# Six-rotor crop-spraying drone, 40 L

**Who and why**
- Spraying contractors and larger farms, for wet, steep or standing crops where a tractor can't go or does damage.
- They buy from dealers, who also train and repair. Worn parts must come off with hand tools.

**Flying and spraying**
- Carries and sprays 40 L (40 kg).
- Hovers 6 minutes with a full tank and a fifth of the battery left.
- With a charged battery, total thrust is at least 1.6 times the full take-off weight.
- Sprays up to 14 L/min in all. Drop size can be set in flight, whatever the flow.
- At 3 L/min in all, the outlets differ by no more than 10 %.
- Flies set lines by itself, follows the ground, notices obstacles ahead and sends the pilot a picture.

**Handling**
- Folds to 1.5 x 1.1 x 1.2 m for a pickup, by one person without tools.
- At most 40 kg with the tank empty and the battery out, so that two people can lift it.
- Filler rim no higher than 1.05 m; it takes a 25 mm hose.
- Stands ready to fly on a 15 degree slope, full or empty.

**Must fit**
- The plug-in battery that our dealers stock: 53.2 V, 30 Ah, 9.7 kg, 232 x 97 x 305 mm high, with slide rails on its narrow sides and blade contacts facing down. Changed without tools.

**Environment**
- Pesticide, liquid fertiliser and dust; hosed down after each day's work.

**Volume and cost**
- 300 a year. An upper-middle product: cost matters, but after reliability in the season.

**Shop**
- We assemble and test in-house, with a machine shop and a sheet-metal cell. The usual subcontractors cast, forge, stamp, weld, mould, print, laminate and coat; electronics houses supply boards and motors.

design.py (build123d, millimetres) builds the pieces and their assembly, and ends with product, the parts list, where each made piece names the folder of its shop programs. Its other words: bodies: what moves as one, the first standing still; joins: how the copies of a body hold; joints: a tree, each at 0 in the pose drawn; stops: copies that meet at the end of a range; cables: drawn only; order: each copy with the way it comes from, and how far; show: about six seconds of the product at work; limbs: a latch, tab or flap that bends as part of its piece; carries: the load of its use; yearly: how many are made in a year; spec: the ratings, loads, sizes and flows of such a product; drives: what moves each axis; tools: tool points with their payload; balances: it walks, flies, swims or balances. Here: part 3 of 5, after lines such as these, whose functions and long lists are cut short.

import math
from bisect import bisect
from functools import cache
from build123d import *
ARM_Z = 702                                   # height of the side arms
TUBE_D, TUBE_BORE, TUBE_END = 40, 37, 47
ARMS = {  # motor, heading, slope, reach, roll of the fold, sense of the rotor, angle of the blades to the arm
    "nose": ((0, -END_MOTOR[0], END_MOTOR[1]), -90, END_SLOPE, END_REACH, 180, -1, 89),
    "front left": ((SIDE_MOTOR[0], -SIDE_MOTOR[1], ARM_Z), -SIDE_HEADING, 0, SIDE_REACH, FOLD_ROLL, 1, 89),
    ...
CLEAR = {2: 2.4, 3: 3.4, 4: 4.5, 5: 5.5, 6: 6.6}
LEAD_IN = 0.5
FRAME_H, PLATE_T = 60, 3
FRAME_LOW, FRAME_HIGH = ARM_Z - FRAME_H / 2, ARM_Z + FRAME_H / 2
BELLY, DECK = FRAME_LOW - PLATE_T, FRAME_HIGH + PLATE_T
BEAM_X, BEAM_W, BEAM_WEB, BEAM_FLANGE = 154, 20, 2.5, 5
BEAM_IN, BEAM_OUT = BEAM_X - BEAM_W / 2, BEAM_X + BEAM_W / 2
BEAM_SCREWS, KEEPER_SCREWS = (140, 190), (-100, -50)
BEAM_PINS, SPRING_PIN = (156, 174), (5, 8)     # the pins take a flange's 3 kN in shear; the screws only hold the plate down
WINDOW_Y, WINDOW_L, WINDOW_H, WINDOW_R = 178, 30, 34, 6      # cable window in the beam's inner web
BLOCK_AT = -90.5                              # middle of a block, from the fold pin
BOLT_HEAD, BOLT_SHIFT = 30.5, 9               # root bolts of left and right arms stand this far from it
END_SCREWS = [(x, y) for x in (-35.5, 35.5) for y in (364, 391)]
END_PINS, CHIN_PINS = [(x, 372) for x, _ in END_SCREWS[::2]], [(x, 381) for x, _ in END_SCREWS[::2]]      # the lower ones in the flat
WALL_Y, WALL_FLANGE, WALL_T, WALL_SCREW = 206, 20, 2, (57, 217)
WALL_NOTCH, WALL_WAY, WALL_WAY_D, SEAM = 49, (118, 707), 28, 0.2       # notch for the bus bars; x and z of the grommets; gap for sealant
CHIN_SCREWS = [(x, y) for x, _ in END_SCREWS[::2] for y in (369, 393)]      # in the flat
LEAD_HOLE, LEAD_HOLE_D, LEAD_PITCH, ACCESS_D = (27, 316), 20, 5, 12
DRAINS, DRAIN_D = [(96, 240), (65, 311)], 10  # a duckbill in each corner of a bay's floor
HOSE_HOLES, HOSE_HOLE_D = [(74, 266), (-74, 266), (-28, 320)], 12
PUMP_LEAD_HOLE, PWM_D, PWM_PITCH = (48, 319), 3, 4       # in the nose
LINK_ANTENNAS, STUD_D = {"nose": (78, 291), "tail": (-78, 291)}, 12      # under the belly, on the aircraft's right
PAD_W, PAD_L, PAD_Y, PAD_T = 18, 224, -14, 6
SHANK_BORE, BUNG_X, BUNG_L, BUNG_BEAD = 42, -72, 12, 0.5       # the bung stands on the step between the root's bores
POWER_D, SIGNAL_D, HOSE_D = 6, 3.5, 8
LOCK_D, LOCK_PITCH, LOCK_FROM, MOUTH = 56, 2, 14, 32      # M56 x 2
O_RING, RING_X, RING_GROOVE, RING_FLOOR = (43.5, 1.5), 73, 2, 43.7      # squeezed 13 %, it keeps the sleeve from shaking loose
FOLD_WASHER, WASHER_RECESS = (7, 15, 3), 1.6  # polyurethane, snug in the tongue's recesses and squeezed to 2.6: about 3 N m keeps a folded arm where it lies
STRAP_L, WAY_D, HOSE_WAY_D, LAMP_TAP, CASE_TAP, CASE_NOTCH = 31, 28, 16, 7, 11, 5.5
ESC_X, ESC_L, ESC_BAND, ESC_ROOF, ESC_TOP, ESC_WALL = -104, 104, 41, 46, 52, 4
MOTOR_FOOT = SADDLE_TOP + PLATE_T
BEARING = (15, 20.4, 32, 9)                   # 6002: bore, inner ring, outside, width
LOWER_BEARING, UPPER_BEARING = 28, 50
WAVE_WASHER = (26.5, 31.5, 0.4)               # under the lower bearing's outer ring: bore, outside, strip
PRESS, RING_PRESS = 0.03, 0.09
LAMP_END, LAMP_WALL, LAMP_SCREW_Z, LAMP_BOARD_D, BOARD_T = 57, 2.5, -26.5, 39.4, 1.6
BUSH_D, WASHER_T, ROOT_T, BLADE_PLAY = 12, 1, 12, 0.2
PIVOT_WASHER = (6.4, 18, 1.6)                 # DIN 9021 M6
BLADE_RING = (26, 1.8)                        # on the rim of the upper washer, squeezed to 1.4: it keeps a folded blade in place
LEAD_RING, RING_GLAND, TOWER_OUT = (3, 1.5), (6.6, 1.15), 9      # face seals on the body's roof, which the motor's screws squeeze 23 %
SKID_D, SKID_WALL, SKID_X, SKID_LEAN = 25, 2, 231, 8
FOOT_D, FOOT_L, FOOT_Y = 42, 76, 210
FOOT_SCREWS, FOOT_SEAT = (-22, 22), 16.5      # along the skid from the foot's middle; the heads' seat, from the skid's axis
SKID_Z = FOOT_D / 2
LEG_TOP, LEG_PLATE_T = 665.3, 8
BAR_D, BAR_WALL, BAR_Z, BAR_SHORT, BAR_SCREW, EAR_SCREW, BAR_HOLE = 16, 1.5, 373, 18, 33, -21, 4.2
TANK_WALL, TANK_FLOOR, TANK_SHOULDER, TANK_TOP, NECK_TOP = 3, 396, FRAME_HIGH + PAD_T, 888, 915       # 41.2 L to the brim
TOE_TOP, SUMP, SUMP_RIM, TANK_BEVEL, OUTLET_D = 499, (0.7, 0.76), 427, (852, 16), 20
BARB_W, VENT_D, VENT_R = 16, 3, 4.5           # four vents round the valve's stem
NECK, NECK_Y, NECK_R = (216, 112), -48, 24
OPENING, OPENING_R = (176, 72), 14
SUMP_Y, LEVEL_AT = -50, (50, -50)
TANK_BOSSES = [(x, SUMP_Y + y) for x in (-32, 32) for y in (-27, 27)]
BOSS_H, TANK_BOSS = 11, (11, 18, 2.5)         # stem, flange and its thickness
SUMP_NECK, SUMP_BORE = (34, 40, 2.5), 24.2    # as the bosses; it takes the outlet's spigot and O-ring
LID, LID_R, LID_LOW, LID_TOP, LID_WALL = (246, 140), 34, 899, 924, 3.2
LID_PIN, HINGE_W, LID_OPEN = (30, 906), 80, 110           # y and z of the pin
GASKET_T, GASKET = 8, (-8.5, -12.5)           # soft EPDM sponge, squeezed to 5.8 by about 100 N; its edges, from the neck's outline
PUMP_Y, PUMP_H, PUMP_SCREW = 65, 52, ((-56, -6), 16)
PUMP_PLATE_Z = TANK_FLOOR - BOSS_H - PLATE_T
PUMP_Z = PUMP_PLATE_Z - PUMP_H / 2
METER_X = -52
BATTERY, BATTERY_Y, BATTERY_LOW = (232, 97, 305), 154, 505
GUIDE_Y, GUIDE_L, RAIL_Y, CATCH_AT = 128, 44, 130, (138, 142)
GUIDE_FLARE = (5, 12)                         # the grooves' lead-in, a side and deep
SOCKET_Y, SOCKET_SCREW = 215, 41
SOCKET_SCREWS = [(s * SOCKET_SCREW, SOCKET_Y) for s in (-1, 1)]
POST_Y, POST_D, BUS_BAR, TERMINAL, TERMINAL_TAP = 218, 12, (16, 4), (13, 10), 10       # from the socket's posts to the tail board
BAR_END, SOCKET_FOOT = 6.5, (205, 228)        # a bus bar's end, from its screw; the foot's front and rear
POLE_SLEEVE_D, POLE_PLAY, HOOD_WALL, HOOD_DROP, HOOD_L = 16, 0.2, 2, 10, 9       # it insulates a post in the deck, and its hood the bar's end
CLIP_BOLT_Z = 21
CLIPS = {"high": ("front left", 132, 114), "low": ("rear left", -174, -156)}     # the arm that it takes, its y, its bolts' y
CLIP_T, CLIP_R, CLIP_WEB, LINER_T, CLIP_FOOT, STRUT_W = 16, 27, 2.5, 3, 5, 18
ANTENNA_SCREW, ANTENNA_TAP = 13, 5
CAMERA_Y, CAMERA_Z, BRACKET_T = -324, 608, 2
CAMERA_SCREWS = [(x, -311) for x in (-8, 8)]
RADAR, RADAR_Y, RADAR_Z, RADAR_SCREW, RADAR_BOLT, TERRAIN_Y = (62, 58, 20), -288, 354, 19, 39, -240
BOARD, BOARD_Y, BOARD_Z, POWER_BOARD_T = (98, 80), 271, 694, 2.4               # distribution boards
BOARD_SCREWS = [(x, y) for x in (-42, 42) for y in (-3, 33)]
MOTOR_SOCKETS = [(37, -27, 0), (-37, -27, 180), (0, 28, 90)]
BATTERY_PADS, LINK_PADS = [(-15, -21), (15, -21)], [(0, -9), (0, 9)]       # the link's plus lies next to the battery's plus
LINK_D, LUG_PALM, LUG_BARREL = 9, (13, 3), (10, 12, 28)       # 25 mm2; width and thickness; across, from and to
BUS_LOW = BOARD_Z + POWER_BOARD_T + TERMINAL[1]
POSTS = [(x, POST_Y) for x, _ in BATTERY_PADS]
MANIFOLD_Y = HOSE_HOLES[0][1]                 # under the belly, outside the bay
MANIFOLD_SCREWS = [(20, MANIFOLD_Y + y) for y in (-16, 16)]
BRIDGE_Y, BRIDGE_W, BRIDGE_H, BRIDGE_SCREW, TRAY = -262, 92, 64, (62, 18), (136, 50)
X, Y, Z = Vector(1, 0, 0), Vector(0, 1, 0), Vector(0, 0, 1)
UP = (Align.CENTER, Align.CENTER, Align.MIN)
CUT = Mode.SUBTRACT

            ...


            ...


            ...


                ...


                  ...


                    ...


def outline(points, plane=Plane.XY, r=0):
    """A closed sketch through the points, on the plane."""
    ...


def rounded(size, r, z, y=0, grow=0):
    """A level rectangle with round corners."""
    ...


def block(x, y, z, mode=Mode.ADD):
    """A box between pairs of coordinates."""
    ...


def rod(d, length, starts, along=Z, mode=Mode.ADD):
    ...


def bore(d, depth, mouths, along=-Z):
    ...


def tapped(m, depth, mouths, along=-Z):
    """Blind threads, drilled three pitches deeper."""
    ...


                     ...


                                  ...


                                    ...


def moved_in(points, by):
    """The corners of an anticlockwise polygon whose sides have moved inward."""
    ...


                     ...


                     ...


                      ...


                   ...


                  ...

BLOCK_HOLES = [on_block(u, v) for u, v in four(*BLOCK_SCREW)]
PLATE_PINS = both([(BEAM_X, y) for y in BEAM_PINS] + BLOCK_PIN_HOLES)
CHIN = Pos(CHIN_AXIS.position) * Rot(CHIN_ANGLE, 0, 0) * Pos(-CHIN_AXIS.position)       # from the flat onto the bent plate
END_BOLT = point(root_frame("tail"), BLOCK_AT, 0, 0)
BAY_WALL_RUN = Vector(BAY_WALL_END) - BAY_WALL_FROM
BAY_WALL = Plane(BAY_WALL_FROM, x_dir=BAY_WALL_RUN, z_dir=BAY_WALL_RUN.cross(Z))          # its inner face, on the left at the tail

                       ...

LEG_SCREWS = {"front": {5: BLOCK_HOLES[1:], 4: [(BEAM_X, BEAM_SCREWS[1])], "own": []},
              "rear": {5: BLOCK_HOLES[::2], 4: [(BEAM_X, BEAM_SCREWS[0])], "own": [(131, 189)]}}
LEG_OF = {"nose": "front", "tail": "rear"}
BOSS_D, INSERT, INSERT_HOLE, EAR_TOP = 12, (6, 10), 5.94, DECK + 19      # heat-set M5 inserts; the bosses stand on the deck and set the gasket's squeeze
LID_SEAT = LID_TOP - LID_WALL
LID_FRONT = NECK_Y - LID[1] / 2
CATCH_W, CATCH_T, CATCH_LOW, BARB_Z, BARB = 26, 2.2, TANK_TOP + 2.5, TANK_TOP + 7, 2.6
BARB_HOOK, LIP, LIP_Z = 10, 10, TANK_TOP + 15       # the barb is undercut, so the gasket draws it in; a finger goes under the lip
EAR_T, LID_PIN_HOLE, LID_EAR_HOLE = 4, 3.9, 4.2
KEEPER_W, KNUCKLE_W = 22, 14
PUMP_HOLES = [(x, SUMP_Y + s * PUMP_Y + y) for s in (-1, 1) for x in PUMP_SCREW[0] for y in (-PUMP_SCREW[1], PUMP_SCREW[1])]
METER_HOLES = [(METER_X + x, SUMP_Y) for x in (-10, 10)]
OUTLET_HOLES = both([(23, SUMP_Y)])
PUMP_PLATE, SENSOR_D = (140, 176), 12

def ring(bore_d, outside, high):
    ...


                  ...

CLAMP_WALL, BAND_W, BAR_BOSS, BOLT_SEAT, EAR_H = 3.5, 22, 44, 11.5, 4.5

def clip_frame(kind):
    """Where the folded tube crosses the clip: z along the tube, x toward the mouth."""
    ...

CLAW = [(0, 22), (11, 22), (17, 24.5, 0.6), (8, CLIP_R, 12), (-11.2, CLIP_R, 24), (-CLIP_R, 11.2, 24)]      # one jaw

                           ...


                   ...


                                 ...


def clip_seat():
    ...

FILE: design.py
@cache
def arm_clip(kind):
    """The left clip, about the folded tube. Its ribbed strut stands square to the beam; all its walls are drawn along the tube."""
    _, y, bolts = CLIPS[kind]
    at, up, back = clip_frame(kind), 1 if kind == "high" else -1, BEAM_OUT - 0.5
    cx, cz, along = at.origin.X, at.origin.Z, at.z_dir
    belly = [(back + 34, ARM_Z - 52, 30)] * (up < 0)
    shoulder = [(back + 22, ARM_Z + 42, 30), (back, ARM_Z + 28)] if up > 0 else [(back + 12, ARM_Z - 66, 30), (back, ARM_Z - 36)]
    strut = anticlockwise([(back, ARM_Z - up * 24), (back + 8, ARM_Z - up * 24), *belly, (cx - 6, cz - up * 22), (cx - 10, cz + up * 20), *shoulder])
    jaw_points = [(at.from_local_coords((u, s * v)), r) for s in (1, -1) for u, v, *r in CLAW[::s]]
    claw = anticlockwise([(q.X, q.Z, *r) for p, r in jaw_points for q in [p - along * ((p.Y - y) / along.Y)]])
    foot = [(y + t * along.Y, ARM_Z + (t - (bolts - y) / along.Y) * along.Z + s * (28 + t * tan(1))) for t, s in ((0, -1), (0, 1), (-27, 1), (-27, -1))]
    with BuildPart() as p:
        with BuildPart():
            loft(layers(kind, strut, [(t, abs(t) * tan(1)) for t in (-STRUT_W / 2, 0, STRUT_W / 2)]), ruled=True)
            for s in (-1, 1):
                loft(layers(kind, strut, [(s * CLIP_WEB / 2, CLIP_WEB), (s * (STRUT_W / 2 + 1), CLIP_WEB - 0.2)]), ruled=True, mode=CUT)
        with BuildPart():
            loft(layers(kind, claw, [(t, abs(t) * tan(1)) for t in (-CLIP_T - 2, 0, CLIP_T + 2)]), ruled=True)
            Box(3 * CLIP_R, 3 * CLIP_R, CLIP_T + 2, mode=Mode.INTERSECT)
        extrude(to_clip(kind) * outline(foot, Plane.YZ.offset(back)), CLIP_FOOT + 0.5)
        split(bisect_by=Plane(point(to_clip(kind), BEAM_OUT, y, ARM_Z), z_dir=way(to_clip(kind), X)))
        add(clip_seat(), mode=CUT)
    return p.part


def clip_bolts(kind): return [point(to_clip(kind), BEAM_OUT + CLIP_FOOT, CLIPS[kind][2], ARM_Z + z) for z in (-CLIP_BOLT_Z, CLIP_BOLT_Z)]


def drilled_clip(kind, side):
    with BuildPart() as p:
        add(arm_clip(kind))
        bore(CLEAR[4], CLIP_FOOT, clip_bolts(kind), way(to_clip(kind), -X))
        if side < 0:
            mirror(about=Plane.XZ, mode=Mode.REPLACE)
    return p.part


def make_high_clip_left(): return drilled_clip("high", 1)
def make_low_clip_left(): return drilled_clip("low", 1)
def make_high_clip_right(): return drilled_clip("high", -1)
def make_low_clip_right(): return drilled_clip("low", -1)


# ================================================================ battery bay, brackets, boards
GUIDE_X, RAIL_W, RAIL_H, SHOULDER_H = BATTERY[0] / 2 + 0.5, 12, 6, 6
GUIDE_PLAN = [(GUIDE_X, GUIDE_Y - GUIDE_L / 2), (BEAM_IN, GUIDE_Y - GUIDE_L / 2), (BEAM_IN, GUIDE_Y + GUIDE_L / 2), (GUIDE_X, GUIDE_Y + GUIDE_L / 2),
              (GUIDE_X, RAIL_Y + RAIL_W / 2 + 0.5), (GUIDE_X + RAIL_H, RAIL_Y + RAIL_W / 2 + 0.5), (GUIDE_X + RAIL_H, RAIL_Y - RAIL_W / 2 - 0.5), (GUIDE_X, RAIL_Y - RAIL_W / 2 - 0.5)]


GUIDE_TAPS = {5: 15, 4: 17}
def guide_section(): return outline(GUIDE_PLAN, r=0.5)


def guide_mouths():
    """The groove's flared ends, on its floor; each runs on beyond the guide."""
    (flare, deep), half = GUIDE_FLARE, RAIL_W / 2 + 0.5
    return [outline([(RAIL_Y + y, e * z) for y, z in mirrored([(half - flare, FRAME_H / 2 - 2 * deep), (half + 2 * flare, FRAME_H / 2 + deep)])], Plane.YZ.offset(GUIDE_X + RAIL_H)) for e in (-1, 1)]


@cache
def make_battery_guide():
    """The battery's rail slides in its groove. Turned over, it serves the other side."""
    with BuildPart() as p:
        extrude(guide_section(), FRAME_H / 2, both=True)
        extrude(guide_mouths(), -RAIL_H, mode=CUT)
        for s in (-1, 1):
            tapped(5, GUIDE_TAPS[5], [(*CATCH_AT, s * FRAME_H / 2)], Z * -s)
            tapped(4, GUIDE_TAPS[4], [(BEAM_IN, CLIPS["high"][2], s * CLIP_BOLT_Z)], -X)
    return p.part


CATCH_H, CATCH_BUSH, CATCH_RING, CATCH_WASHER = 14, (5.3, 8, 16), (8, 2.5), (5.3, 15, 1.2)      # the ring, squeezed to 2, keeps it where it is turned


@cache
def make_battery_catch():
    """A turn-button whose nose lies over the battery's shoulder."""
    with BuildPart() as p:
        Cylinder(7, CATCH_H, align=UP)
        extrude(outline([(0, -6.5), (0, 6.5), (-20, 4.5, 4), (-20, -4.5, 4)], Plane.XY.offset(SHOULDER_H + 0.2)), CATCH_H - SHOULDER_H - 0.2)
        bore(CATCH_BUSH[1] + 0.5, CATCH_H, [(0, 0, 0)], Z)
    return p.part


def bent(points, t, inner):
    """The side view of a strip whose one face runs through the points; the metal lies to its left."""
    turn = [Vector(b) - Vector(a) for a, b in zip(points, points[1:])]
    left = [u.cross(v).Z > 0 for u, v in zip(turn, turn[1:])]
    face = [points[0], *[(*q, inner + t * s) for q, s in zip(points[1:], left)], points[-1]]
    ends = [Vector(points[k]) + Z.cross(turn[k]).normalized() * t for k in (0, -1)]
    back = [(ends[0].X, ends[0].Y), *[moved_in(face[k:k + 3], t)[1] for k in range(len(left))], (ends[1].X, ends[1].Y)]
    return face + back[::-1]


CAMERA_BRACKET = (30, 26, 77)                 # width, flange, drop


@cache
def make_camera_bracket():
    """Origin at its outer corner under the bottom plate."""
    wide, flange, drop = CAMERA_BRACKET
    with BuildPart() as p:
        extrude(outline(bent([(flange, 0), (0, 0), (0, -drop)], BRACKET_T, BRACKET_T), Plane.YZ), wide / 2, both=True)
        bore(CLEAR[4], BRACKET_T, [(x, y - CAMERA_Y, 0) for x, y in CAMERA_SCREWS])
        bore(CLEAR[3], BRACKET_T, [(x, 0, CAMERA_Z - BELLY) for x, _ in CAMERA_SCREWS], Y)
    return p.part


RADAR_BRACKET, RADAR_TOP, RADAR_OFFSET = (56, 70, 32, 94), BAR_Z - BAR_D / 2, 9       # width, shelf, drop, width at the bolts
BAR_Y = leg_point("front", BAR_Z).Y - RADAR_Y
RADAR_SHELF = mirrored([(RADAR_BRACKET[0] / 2, 4), (RADAR_BRACKET[0] / 2, BAR_Y - 8), (RADAR_BRACKET[3] / 2, BAR_Y - 8, 5), (RADAR_BRACKET[3] / 2, BAR_Y + 8, 5), (RADAR_BRACKET[0] / 2, BAR_Y + 22), (RADAR_BRACKET[0] / 2, RADAR_BRACKET[1], 5)])
RADAR_SHELF_HOLES = both([(RADAR_BOLT, BAR_Y), (RADAR_SCREW, TERRAIN_Y + RADAR_OFFSET - RADAR_Y)])


@cache
def make_radar_bracket():
    """Origin at its outer corner; the shelf is bolted under the front crossbar."""
    wide, _, drop, _ = RADAR_BRACKET
    with BuildPart() as p:
        extrude(outline(bent([(5, 0), (0, 0), (0, -drop)], BRACKET_T, BRACKET_T), Plane.YZ), wide / 2, both=True)
        extrude(outline(RADAR_SHELF), -BRACKET_T)
        bore(CLEAR[4], BRACKET_T, at_z(RADAR_SHELF_HOLES, 0))
        bore(CLEAR[4], BRACKET_T, [(s * RADAR_SCREW, 0, RADAR_Z - RADAR_OFFSET - RADAR_TOP) for s in (-1, 1)], Y)
    return p.part


@cache
def make_controller_tray():
    """Spans the nose deck's window; it lifts off with flight controller and receiver on it."""
    with BuildPart() as p:
        extrude(rounded(TRAY, 2, 0), PLATE_T)
        bore(CLEAR[3], PLATE_T, at_z(four(*BRIDGE_SCREW), PLATE_T))
    return p.part


@cache
def make_receiver_bridge():
    """Lifts the satellite receiver, with the standby compass, away from the power leads."""
    with BuildPart() as p:
        under = mirrored([(-TRAY[0] / 2, 0), (BRACKET_T - BRIDGE_W / 2, 0), (BRACKET_T - BRIDGE_W / 2, BRIDGE_H - BRACKET_T)])
        extrude(outline(bent(under, BRACKET_T, BRACKET_T), Plane.XZ), TRAY[1] / 2, both=True)
        bore(CLEAR[3], BRACKET_T, at_z(four(*BRIDGE_SCREW), BRACKET_T))
    return p.part


PLUG_END, PLUG_Z, PLUG_GAP = 27, 5.5, 5.45    # XT90
TERMINAL_HOLE, SOCKET_HOLE = 7.5, 4.6

SOCKET_PADS = [[(x - s * PLUG_GAP * sin(turn), y + s * PLUG_GAP * cos(turn)) for s in (1, -1)] for x, y, turn in MOTOR_SOCKETS]


@cache
def make_distribution_board():
    with BuildPart() as p:
        extrude(rounded(BOARD, 3, 0), POWER_BOARD_T)
        for d, centres in ((3.2, BOARD_SCREWS), (TERMINAL_HOLE, BATTERY_PADS + LINK_PADS), (SOCKET_HOLE, sum(SOCKET_PADS, []))):
            bore(d, POWER_BOARD_T, at_z(centres, POWER_BOARD_T))
    return p.part


BUS_SPAN = BOARD_Y + BATTERY_PADS[0][1] - POST_Y


@cache
def make_bus_bar():
    """Tinned copper, sleeved between its two screws."""
    with BuildPart() as p:
        extrude(rounded((BUS_BAR[0], BUS_SPAN + 2 * BAR_END), BAR_END, 0), BUS_BAR[1])
        bore(CLEAR[6], BUS_BAR[1], [(0, s * BUS_SPAN / 2, 0) for s in (-1, 1)], Z)
    return p.part


POLE_SLEEVE_H, HOOD_LOW = DECK - BUS_LOW - BUS_BAR[1] - POLE_PLAY, -BUS_BAR[1] - HOOD_DROP


def hood_room(grow=0):
    """Round the bar's end, and open toward the board."""
    half, end = BUS_BAR[0] / 2 + POLE_PLAY + grow, BAR_END + POLE_PLAY + grow
    def plan(z, draft): return outline(mirrored([(half + draft, -end - draft, end + draft), (half + draft, HOOD_L + draft + (not grow))]), Plane.XY.offset(z))
    with BuildPart() as p:
        loft([plan(grow, 0), plan(HOOD_LOW, (grow - HOOD_LOW) * tan(0.6))], ruled=True)
    return p.part


def pole_way():
    with BuildPart() as p:
        Cone((POST_D + POLE_PLAY) / 2 + POLE_SLEEVE_H * tan(0.5), (POST_D + POLE_PLAY) / 2, POLE_SLEEVE_H, align=UP)
    return p.part


@cache
def make_pole_sleeve():
    """Origin on the bus bar, which keeps it under the socket's foot. It pilots its post in the deck, and its hood stands between the bar and the cross wall."""
    r = POLE_SLEEVE_D / 2
    with BuildPart() as p:
        add(hood_room(HOOD_WALL))
        spin([(0, 0), (r + POLE_SLEEVE_H * tan(0.5), 0), (r, POLE_SLEEVE_H - LEAD_IN), (r - LEAD_IN, POLE_SLEEVE_H), (0, POLE_SLEEVE_H)])
        add([hood_room(), pole_way()], mode=CUT)
    return p.part


# ================================================================ bought units
BATTERY_TOP, PLUG_FACE = BATTERY_LOW + BATTERY[2], DECK + 22
CONTACT_X, CONTACT, GUIDE_PIN_X, GUIDE_PIN = 14, (4, 16, 20), 29, (7, 30)       # the tapered pins enter first, and centre the blades
GUIDE_PINS = both([(GUIDE_PIN_X, SOCKET_Y)])


@cache
def make_battery():
    half, rear = BATTERY[0] / 2, BATTERY_Y + BATTERY[1] / 2
    with BuildPart() as p:
        extrude(rounded(BATTERY[:2], 10, BATTERY_LOW, BATTERY_Y), BATTERY[2])
        chamfer(p.edges().group_by(Axis.Z)[-1], 8)
        chamfer(p.edges().group_by(Axis.Z)[0], 4)
        for s in (-1, 1):
            rail = [(s * (half - 1), BATTERY_LOW + 8), (s * (half + RAIL_H), BATTERY_LOW + 22), (s * (half + RAIL_H), DECK), (s * (half - 1), DECK)]
            extrude(outline(rail, Plane.XZ.offset(-RAIL_Y)), RAIL_W / 2, both=True)
            block((s * (half - 1), s * (half + 13)), (RAIL_Y - RAIL_W / 2, RAIL_Y + 28), (DECK, DECK + SHOULDER_H))
            block((s * (half - 3), s * (half + 1)), (rear - 26, rear - 20), (BATTERY_LOW, DECK), CUT)
            for z in (762, 776, 790):
                block((s * (half - 2), s * (half + 1)), (BATTERY_Y - 36, BATTERY_Y + 36), (z, z + 3), CUT)
            block((s * 70, s * -70), (BATTERY_Y + s * 10, BATTERY_Y + s * 34), (BATTERY_TOP - 30, BATTERY_TOP), CUT)
        block((-70, 70), (BATTERY_Y - 11, BATTERY_Y + 11), (BATTERY_TOP - 30, BATTERY_TOP - 12), CUT)      # under the handle
        extrude(rounded((76, 34), 5, PLUG_FACE, SOCKET_Y - 6), 40)
        with Locations(at_z(both([(CONTACT_X, SOCKET_Y)]), PLUG_FACE)):
            Box(CONTACT[0] + 0.6, CONTACT[1] + 0.6, CONTACT[2] + 2, align=UP, mode=CUT)
        bore(GUIDE_PIN[0] + 0.2, GUIDE_PIN[1] + 2, at_z(GUIDE_PINS, PLUG_FACE), Z)
    return p.part


@cache
def make_battery_socket():
    """Its foot seals on the deck; the two tapped posts reach down to the bus bars."""
    (thick, wide, high), (pin, long), posts = CONTACT, GUIDE_PIN, BUS_LOW + BUS_BAR[1]
    with BuildPart() as p:
        extrude(rounded((2 * SOCKET_SCREW + 12, SOCKET_FOOT[1] - SOCKET_FOOT[0]), 4, DECK, sum(SOCKET_FOOT) / 2), 10)
        extrude(rounded((70, 20), 3, DECK + 10, SOCKET_Y), PLUG_FACE - DECK - 10)
        with Locations(at_z(both([(CONTACT_X, SOCKET_Y)]), PLUG_FACE)):
            Box(thick, wide, high, align=UP)
        chamfer(p.edges().group_by(Axis.Z)[-1], 1.2)
        rod(pin, long - 8, at_z(GUIDE_PINS, PLUG_FACE))
        with Locations(at_z(GUIDE_PINS, PLUG_FACE + long - 8)):
            Cone(pin / 2, 1, 8, align=UP)
        rod(POST_D, DECK - posts, at_z(POSTS, posts))
        bore(6, TERMINAL_TAP, at_z(POSTS, posts), Z)
        bore(CLEAR[4], 10, at_z(SOCKET_SCREWS, DECK), Z)
    return p.part


@cache
def make_board_terminal():
    with BuildPart() as p:
        Cylinder(TERMINAL[0] / 2, TERMINAL[1], align=UP)
        rod(TERMINAL_HOLE - 0.2, POWER_BOARD_T + 1, [(0, 0, 0)], -Z)
        bore(6, TERMINAL_TAP, [(0, 0, TERMINAL[1])])
    return p.part


@cache
def make_link_lug():
    """Origin on its terminal; the barrel, in its heat-shrink, points to +x."""
    (wide, thick), (d, start, end) = LUG_PALM, LUG_BARREL
    with BuildPart() as p:
        extrude(outline([(-wide / 2, -wide / 2, 6), (wide / 2, -wide / 2), (start + 2, -d / 4), (start + 2, d / 4), (wide / 2, wide / 2), (-wide / 2, wide / 2, 6)]), thick)
        rod(d, end - start, [(start, 0, d / 2 + 0.2)], X)
        bore(6.4, thick, [(0, 0, thick)])
    return p.part


@cache
def make_power_socket():
    with BuildPart() as p:
        block((-11, 11), (-11, 11), (0, 2 * PLUG_Z))
        extrude(plug_nose(), 10, mode=CUT)
        rod(SOCKET_HOLE - 0.2, POWER_BOARD_T + 1, [(0, s * PLUG_GAP, 0) for s in (-1, 1)], -Z)
    return p.part


def plug_nose(grip=0): return outline(moved_in([(-9.8, 1.2), (9.8, 1.2), (9.8, 9.8), (-7, 9.8), (-9.8, 7)], -grip), Plane.YZ.offset(1))


@cache
def make_power_plug():
    with BuildPart() as p:
        block((11, PLUG_END), (-11, 11), (0.2, 2 * PLUG_Z))
        extrude(plug_nose(PRESS / 2), 10)
    return p.part


ESC_BOARD_Z, ESC_TERMINAL = 35, 42


@cache
def make_speed_controller():
    """The power board as sold: capacitors, transistors under their heat spreader, phase terminals."""
    with BuildPart() as p:
        extrude(rounded((90, 40), 3, ESC_BOARD_Z), BOARD_T)
        rod(9, 28, [(-43, y, ESC_BOARD_Z + BOARD_T + 4.3) for y in (-14, -4.7, 4.7, 14)], X)
        with Locations([(x, y, ESC_BOARD_Z + BOARD_T) for x in (-3, 14, 31) for y in (-10, 10)]):
            Box(12, 10, 2.4, align=UP)
        block((-11, 40), (-18, 18), (ESC_BOARD_Z + BOARD_T + 2.4, ESC_ROOF))
        block((ESC_TERMINAL - 6, ESC_TERMINAL), (-7.2, 7.2), (MOTOR_FOOT + 0.4, ESC_BOARD_Z))
        block((-8, 0), (-3, 3), (ESC_BOARD_Z - 1.4, ESC_BOARD_Z))
    return p.part


MODULES = {"Flight controller": ((73, 46, 18), (0, BRIDGE_Y)), "Power module": ((35, 53, 14), (-88, -253)), "Radio receiver": ((36, 52, 14), (88, -256)), "Bus hub": ((74, 20, 12), (0, -338))}


@cache
def make_module(name):
    size = MODULES[name][0]
    with BuildPart() as p:
        extrude(rounded(size[:2], 3, 0), size[2])
        chamfer(p.edges().group_by(Axis.Z)[-1], 1.5)
        extrude(rounded(size[:2], 7, size[2], 0, -5), -0.6, mode=CUT)
    return p.part


@cache
def make_satellite_receiver():
    with BuildPart() as p:
        spin([(0, 0), (25, 0), (25, 14, 6), (0, 14)])
    return p.part


@cache
def make_antenna():
    with BuildPart() as p:
        extrude(rounded((17, 2 * ANTENNA_SCREW + 8), 4, 0), 3.5)
        spin([(0, 3), (9, 3), (9, 16), (8.3, 18), (8.3, 67, 2), (0, 67)])
        bore(CLEAR[3], 3.5, [(0, s * ANTENNA_SCREW, 0) for s in (-1, 1)], Z)
    return p.part


WHIP_L, STUD_L = 80, 13


@cache
def make_link_antenna():
    """Origin under the belly, where its flange seals; the dipole hangs in its lower 60 mm."""
    with BuildPart() as p:
        spin([(0, -WHIP_L), (4, -WHIP_L, 3), (5, -16), (6, -14), (6, -4), (9, -3), (9, 0), (STUD_D / 2, 0), (STUD_D / 2, STUD_L), (0, STUD_L)])
    return p.part


CAMERA, CAMERA_EYES = (78, 38, 34), [(-25, 2), (-2, -3), (25, 2)]


@cache
def make_camera():
    """Along z from its back, like the radars."""
    with BuildPart() as p:
        extrude(rounded(CAMERA[:2], 18, 0), CAMERA[2])
        fillet(p.edges().group_by(Axis.Z)[-1], 3)
        bore(15, 2, at_z(CAMERA_EYES, CAMERA[2]))
        bore(3, 8, [(x, 0, 0) for x, _ in CAMERA_SCREWS], Z)
    return p.part


@cache
def make_camera_glass():
    with BuildPart() as p:
        spin([(0, 0), (7.5, 0), (7.5, 3, 1.5), (0, 3)])
    return p.part


@cache
def make_radar():
    with BuildPart() as p:
        extrude(rounded(RADAR[:2], 4, 0), RADAR[2])
        chamfer(p.edges().group_by(Axis.Z)[-1], 2)
        bore(4, 8, [(s * RADAR_SCREW, -RADAR_OFFSET, 0) for s in (-1, 1)], Z)
    return p.part


@cache
def make_tail_light():
    with BuildPart() as p:
        extrude(rounded((36, 18), 6, 0), 9, taper=10)
    return p.part


PUMP_PORT, METER_PORT, METER_OUT = PUMP_Y - 32, 24, 12
MAIN_HOSE, PUSH_IN = (9, 12), (17, 16)        # bore and outside; outside and depth of a 12 mm push-in socket


def push_ins(mouths, along, long):
    """Sockets that reach back from their mouths."""
    rod(PUSH_IN[0], long, mouths, along)
    bore(MAIN_HOSE[1], PUSH_IN[1], mouths, along)


def make_pump_tube(): return ring(*MAIN_HOSE, PUMP_PORT - METER_PORT + 2 * PUSH_IN[1])


@cache
def make_pump():
    """Diaphragm head at -x, brushless motor at +x, both ports toward +y."""
    half = PUMP_H / 2
    with BuildPart() as p:
        extrude(outline(four(half, half)[:2] + four(half, half)[:1:-1], Plane.YZ.offset(-64), 5), 74)
        spin_x([(-76, 0), (-76, 22, 5), (10, 22), (10, 25.5), (16, 25.5), (16, 24), (54, 24), (54, 25.5), (62, 25.5, 3), (62, 0)])
        for x in (-40, -24):
            extrude(Pos(x + 2, 0, 0) * Rot(0, 90, 0) * (rounded((60, 60), 5, 0) - rounded((49, 49), 6, 0)), 3, mode=CUT)
        push_ins([(x, PUMP_Y - PUMP_PORT, 0) for x in (0, METER_X)], -Y, PUMP_Y - PUMP_PORT)
        for s in (-1, 1):
            bore(4, 9, [(x, y, s * half) for x in PUMP_SCREW[0] for y in (-PUMP_SCREW[1], PUMP_SCREW[1])], Z * -s)
    return p.part


@cache
def make_flow_meter():
    """Two channels: in at the sides, out toward -x."""
    with BuildPart() as p:
        extrude(rounded((42, 42), 4, -14), PUMP_H / 2 + 14)
        for s in (-1, 1):
            push_ins([(0, s * METER_PORT, 0)], Y * -s, METER_PORT)
        rod(PUSH_IN[0], 20, [(-32, s * METER_OUT, 0) for s in (-1, 1)], X)
        bore(4, 9, [(x - METER_X, 0, PUMP_H / 2) for x, _ in METER_HOLES])
    return p.part


@cache
def make_tank_outlet():
    """Origin under the pump plate. The spigot seals in the tank's neck; below the stop valve and the ports, the bowl with the filter and the drain cock unscrews by hand."""
    ports, spigot = PUMP_Z - PUMP_PLATE_Z, SUMP_BORE / 2 - 0.1
    with BuildPart() as p:
        spin([(0, ports - 34), (5, ports - 34), (5, ports - 28), (15, ports - 28, 4), (15, ports - 15), (17, ports - 15), (17, ports - 10), (16, ports - 10), (16, 0), (spigot, 0),
              (spigot, BOSS_H + 1), (spigot - 1, BOSS_H + 2), (OUTLET_D / 2 - 1, BOSS_H + 2), (OUTLET_D / 2 - 1, -6), (0, -6)])
        extrude(rounded((56, 32), 12, 0) - rounded((20, 20), 9, 0), -9)
        for s in (-1, 1):
            push_ins([(0, s * METER_PORT, ports)], Y * -s, METER_PORT)
        rod(10, 24, [(0, 0, -15)], X)
        block((22, 26), (-3, 3), (-34, -10))
        bore(4, 9, [(x, 0, 0) for x, _ in OUTLET_HOLES])
    return p.part


@cache
def make_level_sensor():
    """Origin on the pump plate; it senses through the tank's floor."""
    with BuildPart() as p:
        spin([(0, -12), (SENSOR_D / 2, -12), (SENSOR_D / 2, 0), (12, 0), (12, BOSS_H - 0.3, 1), (0, BOSS_H - 0.3)])
    return p.part


@cache
def make_plastic_nut(d):
    with BuildPart() as p:
        with BuildSketch():
            RegularPolygon(d / 2 + 6, 6)
            Circle(d / 2, mode=CUT)
        extrude(amount=7)
    return p.part


@cache
def make_strainer():
    with BuildPart() as p:
        extrude(rounded(OPENING, OPENING_R, 0, 0, 5), 1.2)
        loft([rounded(OPENING, OPENING_R, z, 0, grow) for z, grow in ((-60, -8), (0, -1))], ruled=True)
        loft([rounded(OPENING, OPENING_R, z, 0, grow) for z, grow in ((-59, -9), (1.2, -2))], ruled=True, mode=CUT)
    return p.part


MANIFOLD, MANIFOLD_Z, MANIFOLD_SIDE, MANIFOLD_END, INLET_X = (72, 22), -28, 46, 20, -20
ELBOW_Z, ELBOW_END = -14, 24


@cache
def make_hose_manifold():
    """Origin under the belly. One inlet, toward the tank, and three 8 mm push fittings."""
    with BuildPart() as p:
        extrude(rounded(MANIFOLD, 4, 0), MANIFOLD_Z - 11)
        extrude(Pos(MANIFOLD_SCREWS[0][0], 0) * rounded((12, 42), 5, 0), -PLATE_T)
        rod(13, 2 * MANIFOLD_SIDE, [(-MANIFOLD_SIDE, 0, MANIFOLD_Z)], X)
        rod(13, MANIFOLD_END, [(HOSE_HOLES[2][0], 0, MANIFOLD_Z)], Y)
        bore(13, 10, [(INLET_X, -MANIFOLD[1] / 2, MANIFOLD_Z)], Y)
        bore(CLEAR[3], PLATE_T, [(x, y - MANIFOLD_Y, 0) for x, y in MANIFOLD_SCREWS])
    return p.part


@cache
def make_hose_elbow():
    """Origin on the manifold's face; the 12 mm push fitting points to +x."""
    with BuildPart() as p:
        spin([(0, ELBOW_Z - 9.5), (9.5, ELBOW_Z - 9.5, 4), (9.5, -4), (11, -4), (11, 0), (6.5, 0), (6.5, 9), (0, 9)])
        rod(17, ELBOW_END, [(0, 0, ELBOW_Z)], X)
    return p.part


def grommet(hole, wall, leads, along=Z):
    """Origin outside the wall. Its membrane closes round each lead; leads: diameter, x and y."""
    r = hole / 2
    with BuildPart() as p:
        spin([(0, 0), (r - 2, 0), (r - 2, -2), (r, -2), (r + 0.8, 0), (r, 0), (r, wall), (r + 2, wall), (r + 2, wall + 1.5), (r - 2, wall + 1.5), (r - 2, wall), (0, wall)])
        for d, x, y in leads:
            bore(d, 2 * hole, [Vector(x, y, wall / 2) - along * hole], along)
    return p.part


LINK_PITCH, BUS_D, FEEDER_D, FEEDER_ABOVE, SLANT = 9.6, 5, 2.5, 6, Vector(-1, 0, 1).normalized()
def make_grommet(): return grommet(LEAD_HOLE_D, PLATE_T, [(4, k * LEAD_PITCH, 0) for k in (-1, 0, 1)])
def make_hose_grommet(): return grommet(HOSE_HOLE_D, PLATE_T, [(HOSE_D + 0.2, 0, 0)])
def make_pump_lead_grommet(): return grommet(HOSE_HOLE_D, PLATE_T, [(PWM_D, s * PWM_PITCH / 2, 0) for s in (-1, 1)])
def make_link_grommet(): return grommet(WALL_WAY_D, WALL_T, [(LINK_D, 0, s * LINK_PITCH / 2) for s in (-1, 1)], SLANT)
def make_bus_grommet(hand): return grommet(WALL_WAY_D, WALL_T, [(BUS_D, 0, 0), (FEEDER_D, 0, hand * FEEDER_ABOVE)], SLANT)


@cache
def make_drain_valve():
    """Origin under the floor. Its head is slotted down to the floor; its bill lets water out and no spray in."""
    r = DRAIN_D / 2
    with BuildPart() as p:
        spin([(0, -1.5), (r + 2, -1.5), (r + 2, 0), (r, 0), (r, PLATE_T), (r + 1, PLATE_T), (r - 0.5, PLATE_T + 2), (0, PLATE_T + 2)])
        loft([rounded((8, 8), 3.5, -1.5), rounded((9, 2), 0.5, -9)], ruled=True)
        bore(DRAIN_D - 4, PLATE_T + 3.5, [(0, 0, PLATE_T + 2)])
        for size in ((2 * DRAIN_D, 3), (3, 2 * DRAIN_D)):
            extrude(rounded(size, 0, PLATE_T), 2, mode=CUT)
    return p.part


@cache
def make_window_guard():
    """Origin on the bay's side of the web."""
    size = (WINDOW_L, WINDOW_H)
    with BuildPart() as p:
        extrude(rounded(size, WINDOW_R, 0), -BEAM_WEB)
        extrude(rounded(size, WINDOW_R, 0, 0, 2), 1.2)
        extrude(rounded(size, WINDOW_R, -BEAM_WEB, 0, 0.8), -1.2)
        extrude(rounded(size, WINDOW_R, 0, 0, -1.2), 2 * BEAM_WEB, both=True, mode=CUT)
    return p.part


@cache
def make_lead_bush():
    """Lines the way from the carbon tube up to the speed controller."""
    r, low = WAY_D / 2, TUBE_BORE / 2 - 1.5
    with BuildPart() as p:
        spin([(r - 1, low), (r + 0.1, low), (r + 0.1, MOTOR_FOOT), (r + 2, MOTOR_FOOT), (r + 2, MOTOR_FOOT + 1), (r - 1, MOTOR_FOOT + 1)])
    return p.part


@cache
def make_vent_valve():
    """Origin under the lid. Its umbrella lets air in and no liquid out."""
    r = VENT_D / 2
    with BuildPart() as p:
        spin([(0, -1.6), (3, -1.6), (8, -0.5), (8, 0), (r, 0), (r, LID_WALL), (r + 0.6, LID_WALL), (0.8, LID_WALL + 1.5), (0, LID_WALL + 1.5)])
    return p.part


# ================================================================ standard parts
HEADS = {"Cap screw": {2: (3.8, 2), 3: (5.5, 3), 4: (7, 4), 5: (8.5, 5), 6: (10, 6)}, "Button screw": {3: (5.7, 1.65), 4: (7.6, 2.2), 5: (9.5, 2.75), 6: (10.5, 3.3)},
         "Tapping screw": {2.2: (4.2, 1.8), 4.2: (8, 3.5)}}
STANDARDS = {"Cap screw": "ISO4762 M", "Button screw": "ISO7380 M", "Countersunk screw": "ISO10642 M", "Tapping screw": "TAPPING "}


def screw_size(name):
    kind, size = name.rsplit(" ", 1)
    return kind, *[float(v) for v in size.lstrip("M").split("x")]


@cache
def make_screw(name):
    kind, d, length = screw_size(name)
    shank = [(0, -length), (0.38 * d, -length), (d / 2, 0.12 * d - length), (d / 2, 0)]
    with BuildPart() as p:
        if kind == "Countersunk screw":
            spin([*shank[:3], (d / 2, -0.62 * d), (1.12 * d, 0), (0, 0)])
            top, key, deep = 0, 0.6 * d, 0.44 * d
        elif kind == "Tapping screw":
            wide, top = HEADS[kind][d]
            spin([(0, -length), (0.1 * d, -length), (d / 2, 0.8 * d - length), (d / 2, 0), (wide / 2, 0), (wide / 2, 0.57 * top), (0.325 * wide, top), (0, top)])
            key, deep = 0.62 * d, 0.54 * top
        else:
            wide, top = HEADS[kind][d]
            crown = [(wide / 2, 0.9 * top), (0.45 * wide, top)] if kind == "Cap screw" else [(wide / 2, 0.15 * top), (0.45 * wide, 0.4 * top), (0.36 * wide, 0.74 * top), (0.22 * wide, top)]
            spin([*shank, (wide / 2, 0), *crown, (0, top)])
            key, deep = (0.8 if kind == "Cap screw" else 0.6) * d, 0.55 * top
        with BuildSketch(Plane.XY.offset(top)):
            RegularPolygon(key / 2, 6, major_radius=False)
        extrude(amount=-deep, mode=CUT)
    return p.part


@cache
def make_lock_nut(m):
    flats, hexagon, high = {4: (7, 3.2, 5), 6: (10, 5.2, 7)}[m]
    with BuildPart() as p:
        with BuildSketch():
            RegularPolygon(flats / 2, 6, major_radius=False)
        extrude(amount=hexagon)
        Cone(0.47 * flats, 0.44 * flats, high, align=UP)
        bore(m, high, [(0, 0, high)])
    return p.part


@cache
def make_dowel(d, length):
    with BuildPart() as p:
        Cylinder(d / 2, length, align=UP)
        chamfer(p.edges().filter_by(GeomType.CIRCLE), d / 10)
    return p.part


@cache
def make_spring_pin():
    d, long = SPRING_PIN
    with BuildPart() as p:
        spin([(d / 2 - 1, 0), (d / 2 - 0.3, 0), ((d + PRESS) / 2, 1), ((d + PRESS) / 2, long - 1), (d / 2 - 0.3, long), (d / 2 - 1, long)])
        block((0, d), (-0.15, 0.15), (0, long), CUT)
    return p.part


@cache
def make_insert():
    with BuildPart() as p:
        rod(*INSERT, [(0, 0, 0)], -Z)
        bore(5, INSERT[1], [(0, 0, 0)])
    return p.part


@cache
def make_board_spacer():
    with BuildPart() as p:
        with BuildSketch():
            RegularPolygon(2.75, 6, major_radius=False)
            Circle(1.5, mode=CUT)
        extrude(amount=BOARD_Z - FRAME_LOW)
    return p.part


@cache
def make_wave_washer():
    """As fitted, pressed down between plate and bearing."""
    inside, outside, strip = WAVE_WASHER
    half, high = outside / 2, LOWER_BEARING - MOTOR_FOOT
    with BuildPart() as p:
        with BuildSketch(Plane.XZ):
            with BuildLine():
                for low in (0, strip):
                    ThreePointArc((-half, low), (0, high - strip + low), (half, low))
                for x in (-half, half):
                    Line((x, 0), (x, strip))
            make_face()
        extrude(amount=outside, both=True)
        Cylinder(half - 0.01, high, align=UP, mode=Mode.INTERSECT)
        bore(inside, high, [(0, 0, high)])
    return p.part


def o_ring(inside, cord):
    with BuildPart() as p:
        Torus((inside + cord) / 2, cord / 2)
    return p.part


def make_sleeve_ring(): return o_ring(*O_RING)
def make_blade_ring(): return o_ring(*BLADE_RING)
def make_catch_ring(): return o_ring(*CATCH_RING)
def make_lead_ring(): return o_ring(*LEAD_RING)
def make_bearing_inner(): return ring(BEARING[0], BEARING[1], BEARING[3])
def make_bearing_outer(): return ring(BEARING[1] + 0.5, BEARING[2], BEARING[3])
def make_fold_washer(): return ring(*FOLD_WASHER)
def make_blade_washer(): return ring(BUSH_D + 0.2, BLADE_RING[0], WASHER_T)
def make_catch_bush(): return ring(*CATCH_BUSH)
def make_catch_washer(): return ring(*CATCH_WASHER)
def make_pivot_washer(): return ring(*PIVOT_WASHER)


# ================================================================ the build, step by step: it places each copy and gives its body, joins and way in
# Machine screws without a lock nut go in with threadlocker
places, bodies, order, joins, joints, stops, drives, cables = {}, {"frame": []}, [], [], [], [], [], []
HERE, TURNED = Location(), Rot(0, 0, 180)
ENDS = {"nose": TURNED, "tail": HERE}
def facing(p, z, x=None): return Plane(p, x_dir=x, z_dir=z).location
def xyz(v): return [round(c, 4) for c in Vector(v)]


def copy(piece, at, body="frame"):
    places.setdefault(piece, []).append(at)
    bodies.setdefault(body, []).append(f"{piece}-{len(places[piece])}")
    return bodies[body][-1]


def put(steps, names, come, travel, **words):
    steps.append({"put": names, "from": xyz(come), "travel": travel, **words})


def fit(steps, piece, at, come=Z, travel=60, body="frame", **words):
    put(steps, [name := copy(piece, at, body)], come, travel, **words)
    return name


def screw(steps, piece, seats, come, body="frame", frame=HERE):
    """Screws or nuts that go in side by side; seats and come are given in frame."""
    come = way(frame, come)
    names = [copy(piece, facing(point(frame, *p), come), body) for p in seats]
    put(steps, names, come, 12 if "nut" in piece else screw_size(piece)[2] + 6)
    return names


def group(steps, name, aside, come, travel):
    steps.append({"group": name, "steps": aside})
    put(steps, ["@" + name], come, travel)


def hinge(name, on, moves, frame, at=(0, 0, 0), **words):
    joints.append({"name": name, "type": "hinge", "on": on, "moves": moves, "at": xyz(point(frame, *at)), "axis": xyz(way(frame, Z)), **words})


def pin_plates(plates, z, come):
    """Spring pins, driven flush through the plates into beams and blocks, before the screws are tightened."""
    for end, plate in plates.items():
        frame = ENDS[end] * (CHIN if z == BELLY else HERE)
        flat = [(ENDS[end], at, beams if k < 2 * len(BEAM_PINS) else [seats_of[f"{LEG_OF[end]} {side}"] for side in ("left", "right")]) for k, at in enumerate(PLATE_PINS)]
        for place, at, pair in flat + [(frame, at, [seats_of[end]] * 2) for at in (CHIN_PINS if z == BELLY else END_PINS)]:
            p, outward = point(place, *at, z), way(place, come)
            pin = fit(order, "Spring pin", facing(p, -outward), outward, 14)
            joins.extend([pin, other, "press"] for other in (plate, pair[p.X < 0]))


# ---- centre frame: bottom plates, beams, blocks and walls. Every seam of the two bays is bedded in sealant
bottom, top, blocks, seats_of = {}, {}, {}, {}
bottom["tail"] = fit(order, "Tail bottom plate", Pos(0, 0, BELLY))
beams = [fit(order, "Side beam", Rot(0, 90 - 90 * s, 0) * Pos(BEAM_X, 0, s * ARM_Z), travel=80) for s in (1, -1)]
for s, y in four(1, WINDOW_Y):
    fit(order, "Window guard", facing((s * BEAM_IN, y, ARM_Z), X * -s, Y), X * -s, 10)
bottom["nose"] = fit(order, "Nose bottom plate", Pos(0, 0, BELLY) * TURNED, -Z)
for arm in ARMS:
    side, far = side_of(arm), 1 if arm in ("rear left", "front right") else -1
    if side:
        blocks[arm] = root_frame(arm) * Pos(BLOCK_AT, 0, 0) * facing((0, 0, 0), Z * (side * far), X * -side)
        seats_of[arm] = fit(order, "Arm block", blocks[arm], travel=80)
    else:
        seats_of[arm] = fit(order, "End block", ENDS[arm], travel=90)
pin_plates(bottom, BELLY, -Z)
for end, frame in ENDS.items():
    leg = LEG_SCREWS[LEG_OF[end]]
    aside = []
    fit(aside, "Cross wall", frame * Pos(0, WALL_Y, ARM_Z) * Rot(-90, 0, 0))
    for s in (1, -1):
        fit(aside, "Link grommet" if (s > 0) == (end == "tail") else "Nose bus grommet" if end == "nose" else "Bus grommet", frame * facing((s * WALL_WAY[0], WALL_Y, WALL_WAY[1]), Y, X * s), way(frame, Y), 25)
    group(order, f"{end} wall", aside, Z, 80)
    for s in (1, -1):
        start, run = [Vector(s * v.X, v.Y) for v in (BAY_WALL.from_local_coords((0, 0, PLATE_T * (s < 0))), BAY_WALL_RUN)]
        joins.append([fit(order, "Bay wall", frame * facing(start, run.cross(Z), run), travel=80), bottom[end], "glue"])
    free = [h for h in BLOCK_HOLES if h not in leg[5] and end == "tail"]
    if free:
        screw(order, "Button screw M5x12", at_z(both(free), BELLY), -Z, frame=frame)
    screw(order, "Button screw M5x12", at_z(CHIN_SCREWS, BELLY), -Z, frame=frame * CHIN)
    screw(order, "Button screw M4x8", at_z(both([(BEAM_X, y) for y in BEAM_SCREWS if (BEAM_X, y) not in leg[4]]), BELLY), -Z, frame=frame)
    screw(order, "Tapping screw 4.2x9.5", at_z(both([WALL_SCREW]), BELLY), -Z, frame=frame)

# ---- landing gear: TIG-welded skids, screwed feet, clamped crossbars
for s, side in ((1, "left"), (-1, "right")):
    aside = []
    skid = fit(aside, "Skid", facing((s * SKID_X, 0, SKID_Z), (cos(SKID_LEAN), 0, s * sin(SKID_LEAN)), Y))
    for leg, e in (("front", -1), ("rear", 1)):
        up = leg_way(leg)
        at = facing((0, 0, BELLY - LEG_PLATE_T * (s == e)), Z * (s * e), X * s)
        joins.append([fit(aside, f"{leg.title()} leg plate", at, (s * up.X, up.Y, up.Z), 30), skid, "weld"])
    group(order, f"{side} skid", aside, -Z, 60)
    across = Vector(cos(SKID_LEAN), 0, s * sin(SKID_LEAN))         # square to the skid's own plane, as its holes are
    for y, hand in four(FOOT_Y, 1):
        foot = facing((s * SKID_X, y, SKID_Z), Y, (across * hand).cross(Y))
        fit(order, "Foot half", foot, across * hand, 30)
        screw(order, "Tapping screw 4.2x13", [(0, FOOT_SEAT, z) for z in FOOT_SCREWS], Y, frame=foot)
for end, frame in ENDS.items():
    leg = LEG_SCREWS[LEG_OF[end]]
    screw(order, "Button screw M5x20", at_z(both(leg[5]), BELLY - LEG_PLATE_T), -Z, frame=frame)
    screw(order, "Button screw M4x16", at_z(both(leg[4]), BELLY - LEG_PLATE_T), -Z, frame=frame)
screw(order, "Button screw M4x20", at_z(both(LEG_SCREWS["rear"]["own"]), BELLY - LEG_PLATE_T), -Z)
screw(order, "Lock nut M4", at_z(both(LEG_SCREWS["rear"]["own"]), FRAME_LOW), Z)
for leg in ("front", "rear"):
    p, up = leg_point(leg, BAR_Z), leg_way(leg)
    across = Vector(0, up.Z, -up.Y).normalized()
    bar = fit(order, f"{leg.title()} crossbar", Pos(0, p.Y, BAR_Z), across * math.copysign(1, p.Y))
    for s in (1, -1):
        frames = [facing((s * p.X, p.Y, BAR_Z), across * (hand * s), X * -s) for hand in (1, -1)]
        for frame, half in zip(frames, "AB"):
            fit(order, f"Bar clamp {half}", frame, way(frame, Z), 30)
        for x, seat, length in ((BAR_SCREW, BOLT_SEAT, 30), (EAR_SCREW, EAR_H, 16)):
            screw(order, f"Button screw M4x{length}", [(x, 0, seat)], Z, frame=frames[s < 0] if leg == "rear" else frames[s > 0])
            screw(order, "Lock nut M4", [(x, 0, -seat)], -Z, frame=frames[s < 0] if leg == "rear" else frames[s > 0])

# ---- fold roots: set in their blocks with retaining compound, and clocked by the bolt
roots = {}
for arm in ARMS:
    roots[arm] = fit(order, "Fold root", fold_frame(arm), way(fold_frame(arm), X), 70)
    joins.append([roots[arm], seats_of[arm], "glue"])
    if side_of(arm):
        screw(order, "Cap screw M5x65", [(BOLT_SHIFT, -BOLT_HEAD, 0)], -Y, frame=blocks[arm])
    else:
        screw(order, "Cap screw M5x65", [END_BOLT + X * BOLT_HEAD], X, frame=ENDS[arm])
    joins.append([fit(order, "Root bung", root_frame(arm) * facing((BUNG_X, 0, 0), X, Y), way(root_frame(arm), X), MOUTH - BUNG_X + 5), roots[arm], "press"])

# ---- camera
aside = []
fit(aside, "Camera bracket", Pos(0, CAMERA_Y, BELLY))
camera = facing((0, CAMERA_Y, CAMERA_Z), -Y, X)
put(aside, [copy("Camera", camera)] + [copy("Camera glass", camera * Pos(x, y, CAMERA[2] - 2)) for x, y in CAMERA_EYES], -Y, 20)
screw(aside, "Button screw M3x8", [(x, CAMERA_Y + BRACKET_T, CAMERA_Z) for x, _ in CAMERA_SCREWS], Y)
group(order, "camera", aside, -Z, 30)
screw(order, "Button screw M4x12", at_z(CAMERA_SCREWS, BELLY - BRACKET_T), -Z)
screw(order, "Lock nut M4", at_z(CAMERA_SCREWS, FRAME_LOW), Z)

# ---- the bays: grommets and distribution boards; the hose manifolds hang outside, and only unbroken hose passes through
ELBOWS = {end: frame * facing((INLET_X, MANIFOLD_Y - MANIFOLD[1] / 2, BELLY + MANIFOLD_Z), Y, X if end == "nose" else -Z) for end, frame in ENDS.items()}
power_sockets = []

for end, frame in ENDS.items():
    put(order, [copy("Grommet", frame * Pos(*LEAD_HOLE, BELLY))] + [copy("Hose grommet", frame * Pos(*at, BELLY)) for at in HOSE_HOLES], Z, 80)
    if end == "nose":
        fit(order, "Pump lead grommet", frame * Pos(*PUMP_LEAD_HOLE, BELLY), Z, 80)
    fit(order, "Link antenna", frame * Pos(*LINK_ANTENNAS[end], BELLY), -Z, 20)
    fit(order, "Sensor nut", frame * Pos(*LINK_ANTENNAS[end], FRAME_LOW), Z, 20)
    put(order, [copy("Drain valve", frame * Pos(*at, BELLY)) for at in both(DRAINS)], -Z, 12)
    board = frame * Pos(0, BOARD_Y, BOARD_Z)
    put(order, [copy("Board spacer", board * Pos(x, y, FRAME_LOW - BOARD_Z)) for x, y in BOARD_SCREWS], Z, 80)
    screw(order, "Button screw M3x10", at_z(BOARD_SCREWS, BELLY - BOARD_Z), -Z, frame=board)
    aside = []
    pcb = fit(aside, "Distribution board", board)
    sockets = [board * Pos(x, y, POWER_BOARD_T) * Rot(0, 0, turn) for x, y, turn in MOTOR_SOCKETS]
    names = [fit(aside, "Power socket", at, travel=20) for at in sockets]
    joins += [[name, pcb, "solder"] for name in names]
    power_sockets += zip(sockets, names, [point(board, 0, 0, 0)] * 3)
    joins += [[fit(aside, "Board terminal", board * Pos(*at, POWER_BOARD_T), travel=20), pcb, "solder"] for at in LINK_PADS + BATTERY_PADS * (end == "tail")]
    group(order, f"{end} board", aside, Z, 70)
    screw(order, "Button screw M3x10", at_z(BOARD_SCREWS, POWER_BOARD_T), Z, frame=board)
    terminals = [point(frame, x, BOARD_Y + y, BUS_LOW) for x, y in LINK_PADS]
    put(order, [copy("Link lug", Pos(p)) for p in terminals], Z, 40)
    screw(order, "Button screw M6x12", [p + Z * LUG_PALM[1] for p in terminals], Z)
    aside = []
    fit(aside, "Hose manifold", frame * Pos(0, MANIFOLD_Y, BELLY))
    fit(aside, "Hose elbow", ELBOWS[end], way(frame, -Y), 20)
    group(order, f"{end} manifold", aside, -Z, 30)
    screw(order, "Button screw M3x6", at_z(MANIFOLD_SCREWS, BELLY - PLATE_T), -Z, frame=frame)

# ---- battery guides, clips, top plates
liners = {}
for s, side in ((1, "left"), (-1, "right")):
    fit(order, "Battery guide", Rot(0, 90 - 90 * s, 0) * Pos(0, 0, s * ARM_Z), travel=80)
    for kind, (arm, _, bolts) in CLIPS.items():
        c = clip_frame(kind)
        at = facing(*[(s * v.X, v.Y, v.Z) for v in (c.origin, c.z_dir, c.x_dir)])
        clip = fit(order, f"{kind.title()} clip {side}", at, X * s, 40)
        seats = [(s * (BEAM_OUT + CLIP_FOOT), bolts, ARM_Z + z) for z in (-CLIP_BOLT_Z, CLIP_BOLT_Z)]
        screw(order, "Button screw M4x40" if kind == "high" else "Button screw M4x30", seats, X * s)
        if kind == "low":
            screw(order, "Lock nut M4", [(s * BEAM_IN, y, z) for _, y, z in seats], X * -s)
        liners[arm.replace("left", side)] = fit(order, "Clip liner", at, way(at, -Z), 25)
        joins.append([liners[arm.replace("left", side)], clip, "glue"])
aside = []
top["tail"] = fit(aside, "Tail top plate", Pos(0, 0, FRAME_HIGH))
fit(aside, "Battery socket", HERE)
screw(aside, "Button screw M4x20", at_z(SOCKET_SCREWS, DECK + 10), Z)
screw(aside, "Lock nut M4", at_z(SOCKET_SCREWS, FRAME_HIGH), -Z)
put(aside, [copy("Pole sleeve", Pos(x, y, DECK - POLE_SLEEVE_H)) for x, y in POSTS], -Z, 30)
put(aside, [copy("Bus bar", Pos(x, y + BUS_SPAN / 2, BUS_LOW)) for x, y in POSTS], -Z, 20)
screw(aside, "Button screw M6x12", at_z(POSTS, BUS_LOW), -Z)
group(order, "tail deck", aside, Z, 60)
top["nose"] = fit(order, "Nose top plate", Pos(0, 0, FRAME_HIGH) * TURNED)
pin_plates(top, DECK, Z)
for end, frame in ENDS.items():
    screw(order, "Button screw M5x12", at_z(both(BLOCK_HOLES) + END_SCREWS, DECK), Z, frame=frame)
    screw(order, "Button screw M4x8", at_z(both([(BEAM_X, y) for y in BEAM_SCREWS]), DECK), Z, frame=frame)
    screw(order, "Tapping screw 4.2x9.5", at_z(both([WALL_SCREW]), DECK), Z, frame=frame)
screw(order, "Button screw M6x12", [(x, y + BUS_SPAN, BUS_LOW + BUS_BAR[1]) for x, y in POSTS], Z)          # through the window
joins.append([fit(order, "Tail light", CHIN * facing((0, 380, BELLY), -Z, X), way(CHIN, -Z), 20), bottom["tail"], "glue"])

# ---- radars
aside = []
fit(aside, "Radar bracket", Pos(0, RADAR_Y, RADAR_TOP))
fit(aside, "Radar", facing((0, RADAR_Y, RADAR_Z), -Y, X), -Y, 20)
screw(aside, "Button screw M4x8", [(s * RADAR_SCREW, RADAR_Y + BRACKET_T, RADAR_Z - RADAR_OFFSET) for s in (-1, 1)], Y)
fit(aside, "Radar", facing((0, TERRAIN_Y, RADAR_TOP - BRACKET_T), -Z, X), -Z, 40)
screw(aside, "Button screw M4x8", [(s * RADAR_SCREW, TERRAIN_Y + RADAR_OFFSET, RADAR_TOP) for s in (-1, 1)], Z)
group(order, "radars", aside, -Z, 50)
screw(order, "Button screw M4x25", [(s * RADAR_BOLT, RADAR_Y + BAR_Y, BAR_Z + BAR_D / 2) for s in (-1, 1)], Z)
screw(order, "Lock nut M4", [(s * RADAR_BOLT, RADAR_Y + BAR_Y, RADAR_TOP - BRACKET_T) for s in (-1, 1)], -Z)

# ---- tank: its HDPE fittings are hot-plate welded; it drops between the beams
aside = []
tank = fit(aside, "Tank", HERE)
knuckle_x = (HINGE_W - KNUCKLE_W) / 2
knuckles = [fit(aside, "Lid knuckle", Pos(s * knuckle_x, 0, 0), travel=30) for s in (1, -1)]
fittings = knuckles + [fit(aside, "Catch keeper", HERE, -Y, 30)] + [fit(aside, "Tank boss", Pos(x, y, TANK_FLOOR - BOSS_H), -Z, 20) for x, y in TANK_BOSSES]
joins += [[name, tank, "weld"] for name in fittings + [fit(aside, "Sump neck", Pos(0, SUMP_Y, TANK_FLOOR - BOSS_H), -Z, 20)]]
for s, beam in zip((1, -1), beams):
    joins.append([fit(order, "Tank pad", Pos(s * BEAM_X, PAD_Y, FRAME_HIGH)), beam, "glue"])
group(order, "tank", aside, Z, 560)
for s in (1, -1):
    fit(order, "Tank keeper", facing((0, 0, BELLY if s > 0 else FRAME_LOW), Z * s, X * s), X * s, 40)
screw(order, "Button screw M4x8", at_z(both([(BEAM_X, y) for y in KEEPER_SCREWS]), BELLY), -Z)
aside = []
fit(aside, "Pump plate", Pos(0, 0, PUMP_PLATE_Z))
fit(aside, "Level sensor", Pos(*LEVEL_AT, PUMP_PLATE_Z + PLATE_T), Z, 20)
fit(aside, "Sensor nut", facing((*LEVEL_AT, PUMP_PLATE_Z), -Z), -Z, 20)
fit(aside, "Tank outlet", Pos(0, SUMP_Y, PUMP_PLATE_Z), -Z, 30)
fit(aside, "Flow meter", Pos(METER_X, SUMP_Y, PUMP_Z), -Z, 60)
screw(aside, "Button screw M4x10", at_z(METER_HOLES + OUTLET_HOLES, PUMP_PLATE_Z + PLATE_T), Z)
for s in (1, -1):       # each pump slides along the plate onto its two tubes
    put(aside, [copy("Pump tube", facing((x, SUMP_Y - s * (METER_PORT - PUSH_IN[1]), PUMP_Z), Y * -s)) for x in (0, METER_X)], Y * -s, 25)
    fit(aside, "Pump", facing((0, SUMP_Y - s * PUMP_Y, PUMP_Z), Z * s, X), Y * -s, 60)
screw(aside, "Button screw M4x10", at_z(PUMP_HOLES, PUMP_PLATE_Z + PLATE_T), Z)
group(order, "pumps", aside, -Z, 70)
screw(order, "Tapping screw 4.2x13", at_z(TANK_BOSSES, PUMP_PLATE_Z), -Z)
joins.append([fit(order, "Strainer", Pos(0, NECK_Y, NECK_TOP), travel=80), tank, "rests"])
aside = []
lid = fit(aside, "Lid", HERE, body="lid")
joins.append([fit(aside, "Lid gasket", Pos(0, NECK_Y, LID_SEAT - GASKET_T), -Z, 35, "lid"), lid, "press"])
fit(aside, "Vent valve", Pos(0, NECK_Y, LID_SEAT), -Z, 30, "lid")
group(order, "lid", aside, Z, 50)
for s, knuckle in zip((1, -1), knuckles):
    joins.append([fit(order, "Lid pin", facing((s * (HINGE_W / 2 + EAR_T + 1 - 20), *LID_PIN), X * s), X * s, 30), knuckle, "press"])
hinge("lid", "frame", "lid", facing((0, *LID_PIN), -X), range=[0, LID_OPEN], after={"lid catch": 10}, holds_by="hand")
stops.append({"joint": "lid", "at": LID_OPEN, "between": [lid, knuckles[0]]})
limbs = [{"name": "lid catch", "of": lid, "box": [[-CATCH_W / 2 - 1, LID_FRONT - LIP - 1, CATCH_LOW - 1], [CATCH_W / 2 + 1, LID_FRONT + 6, LID_TOP - 6]],
          "at": [0, LID_FRONT + 1, LID_TOP - 6], "axis": [-1, 0, 0], "range": [0, 10]}]
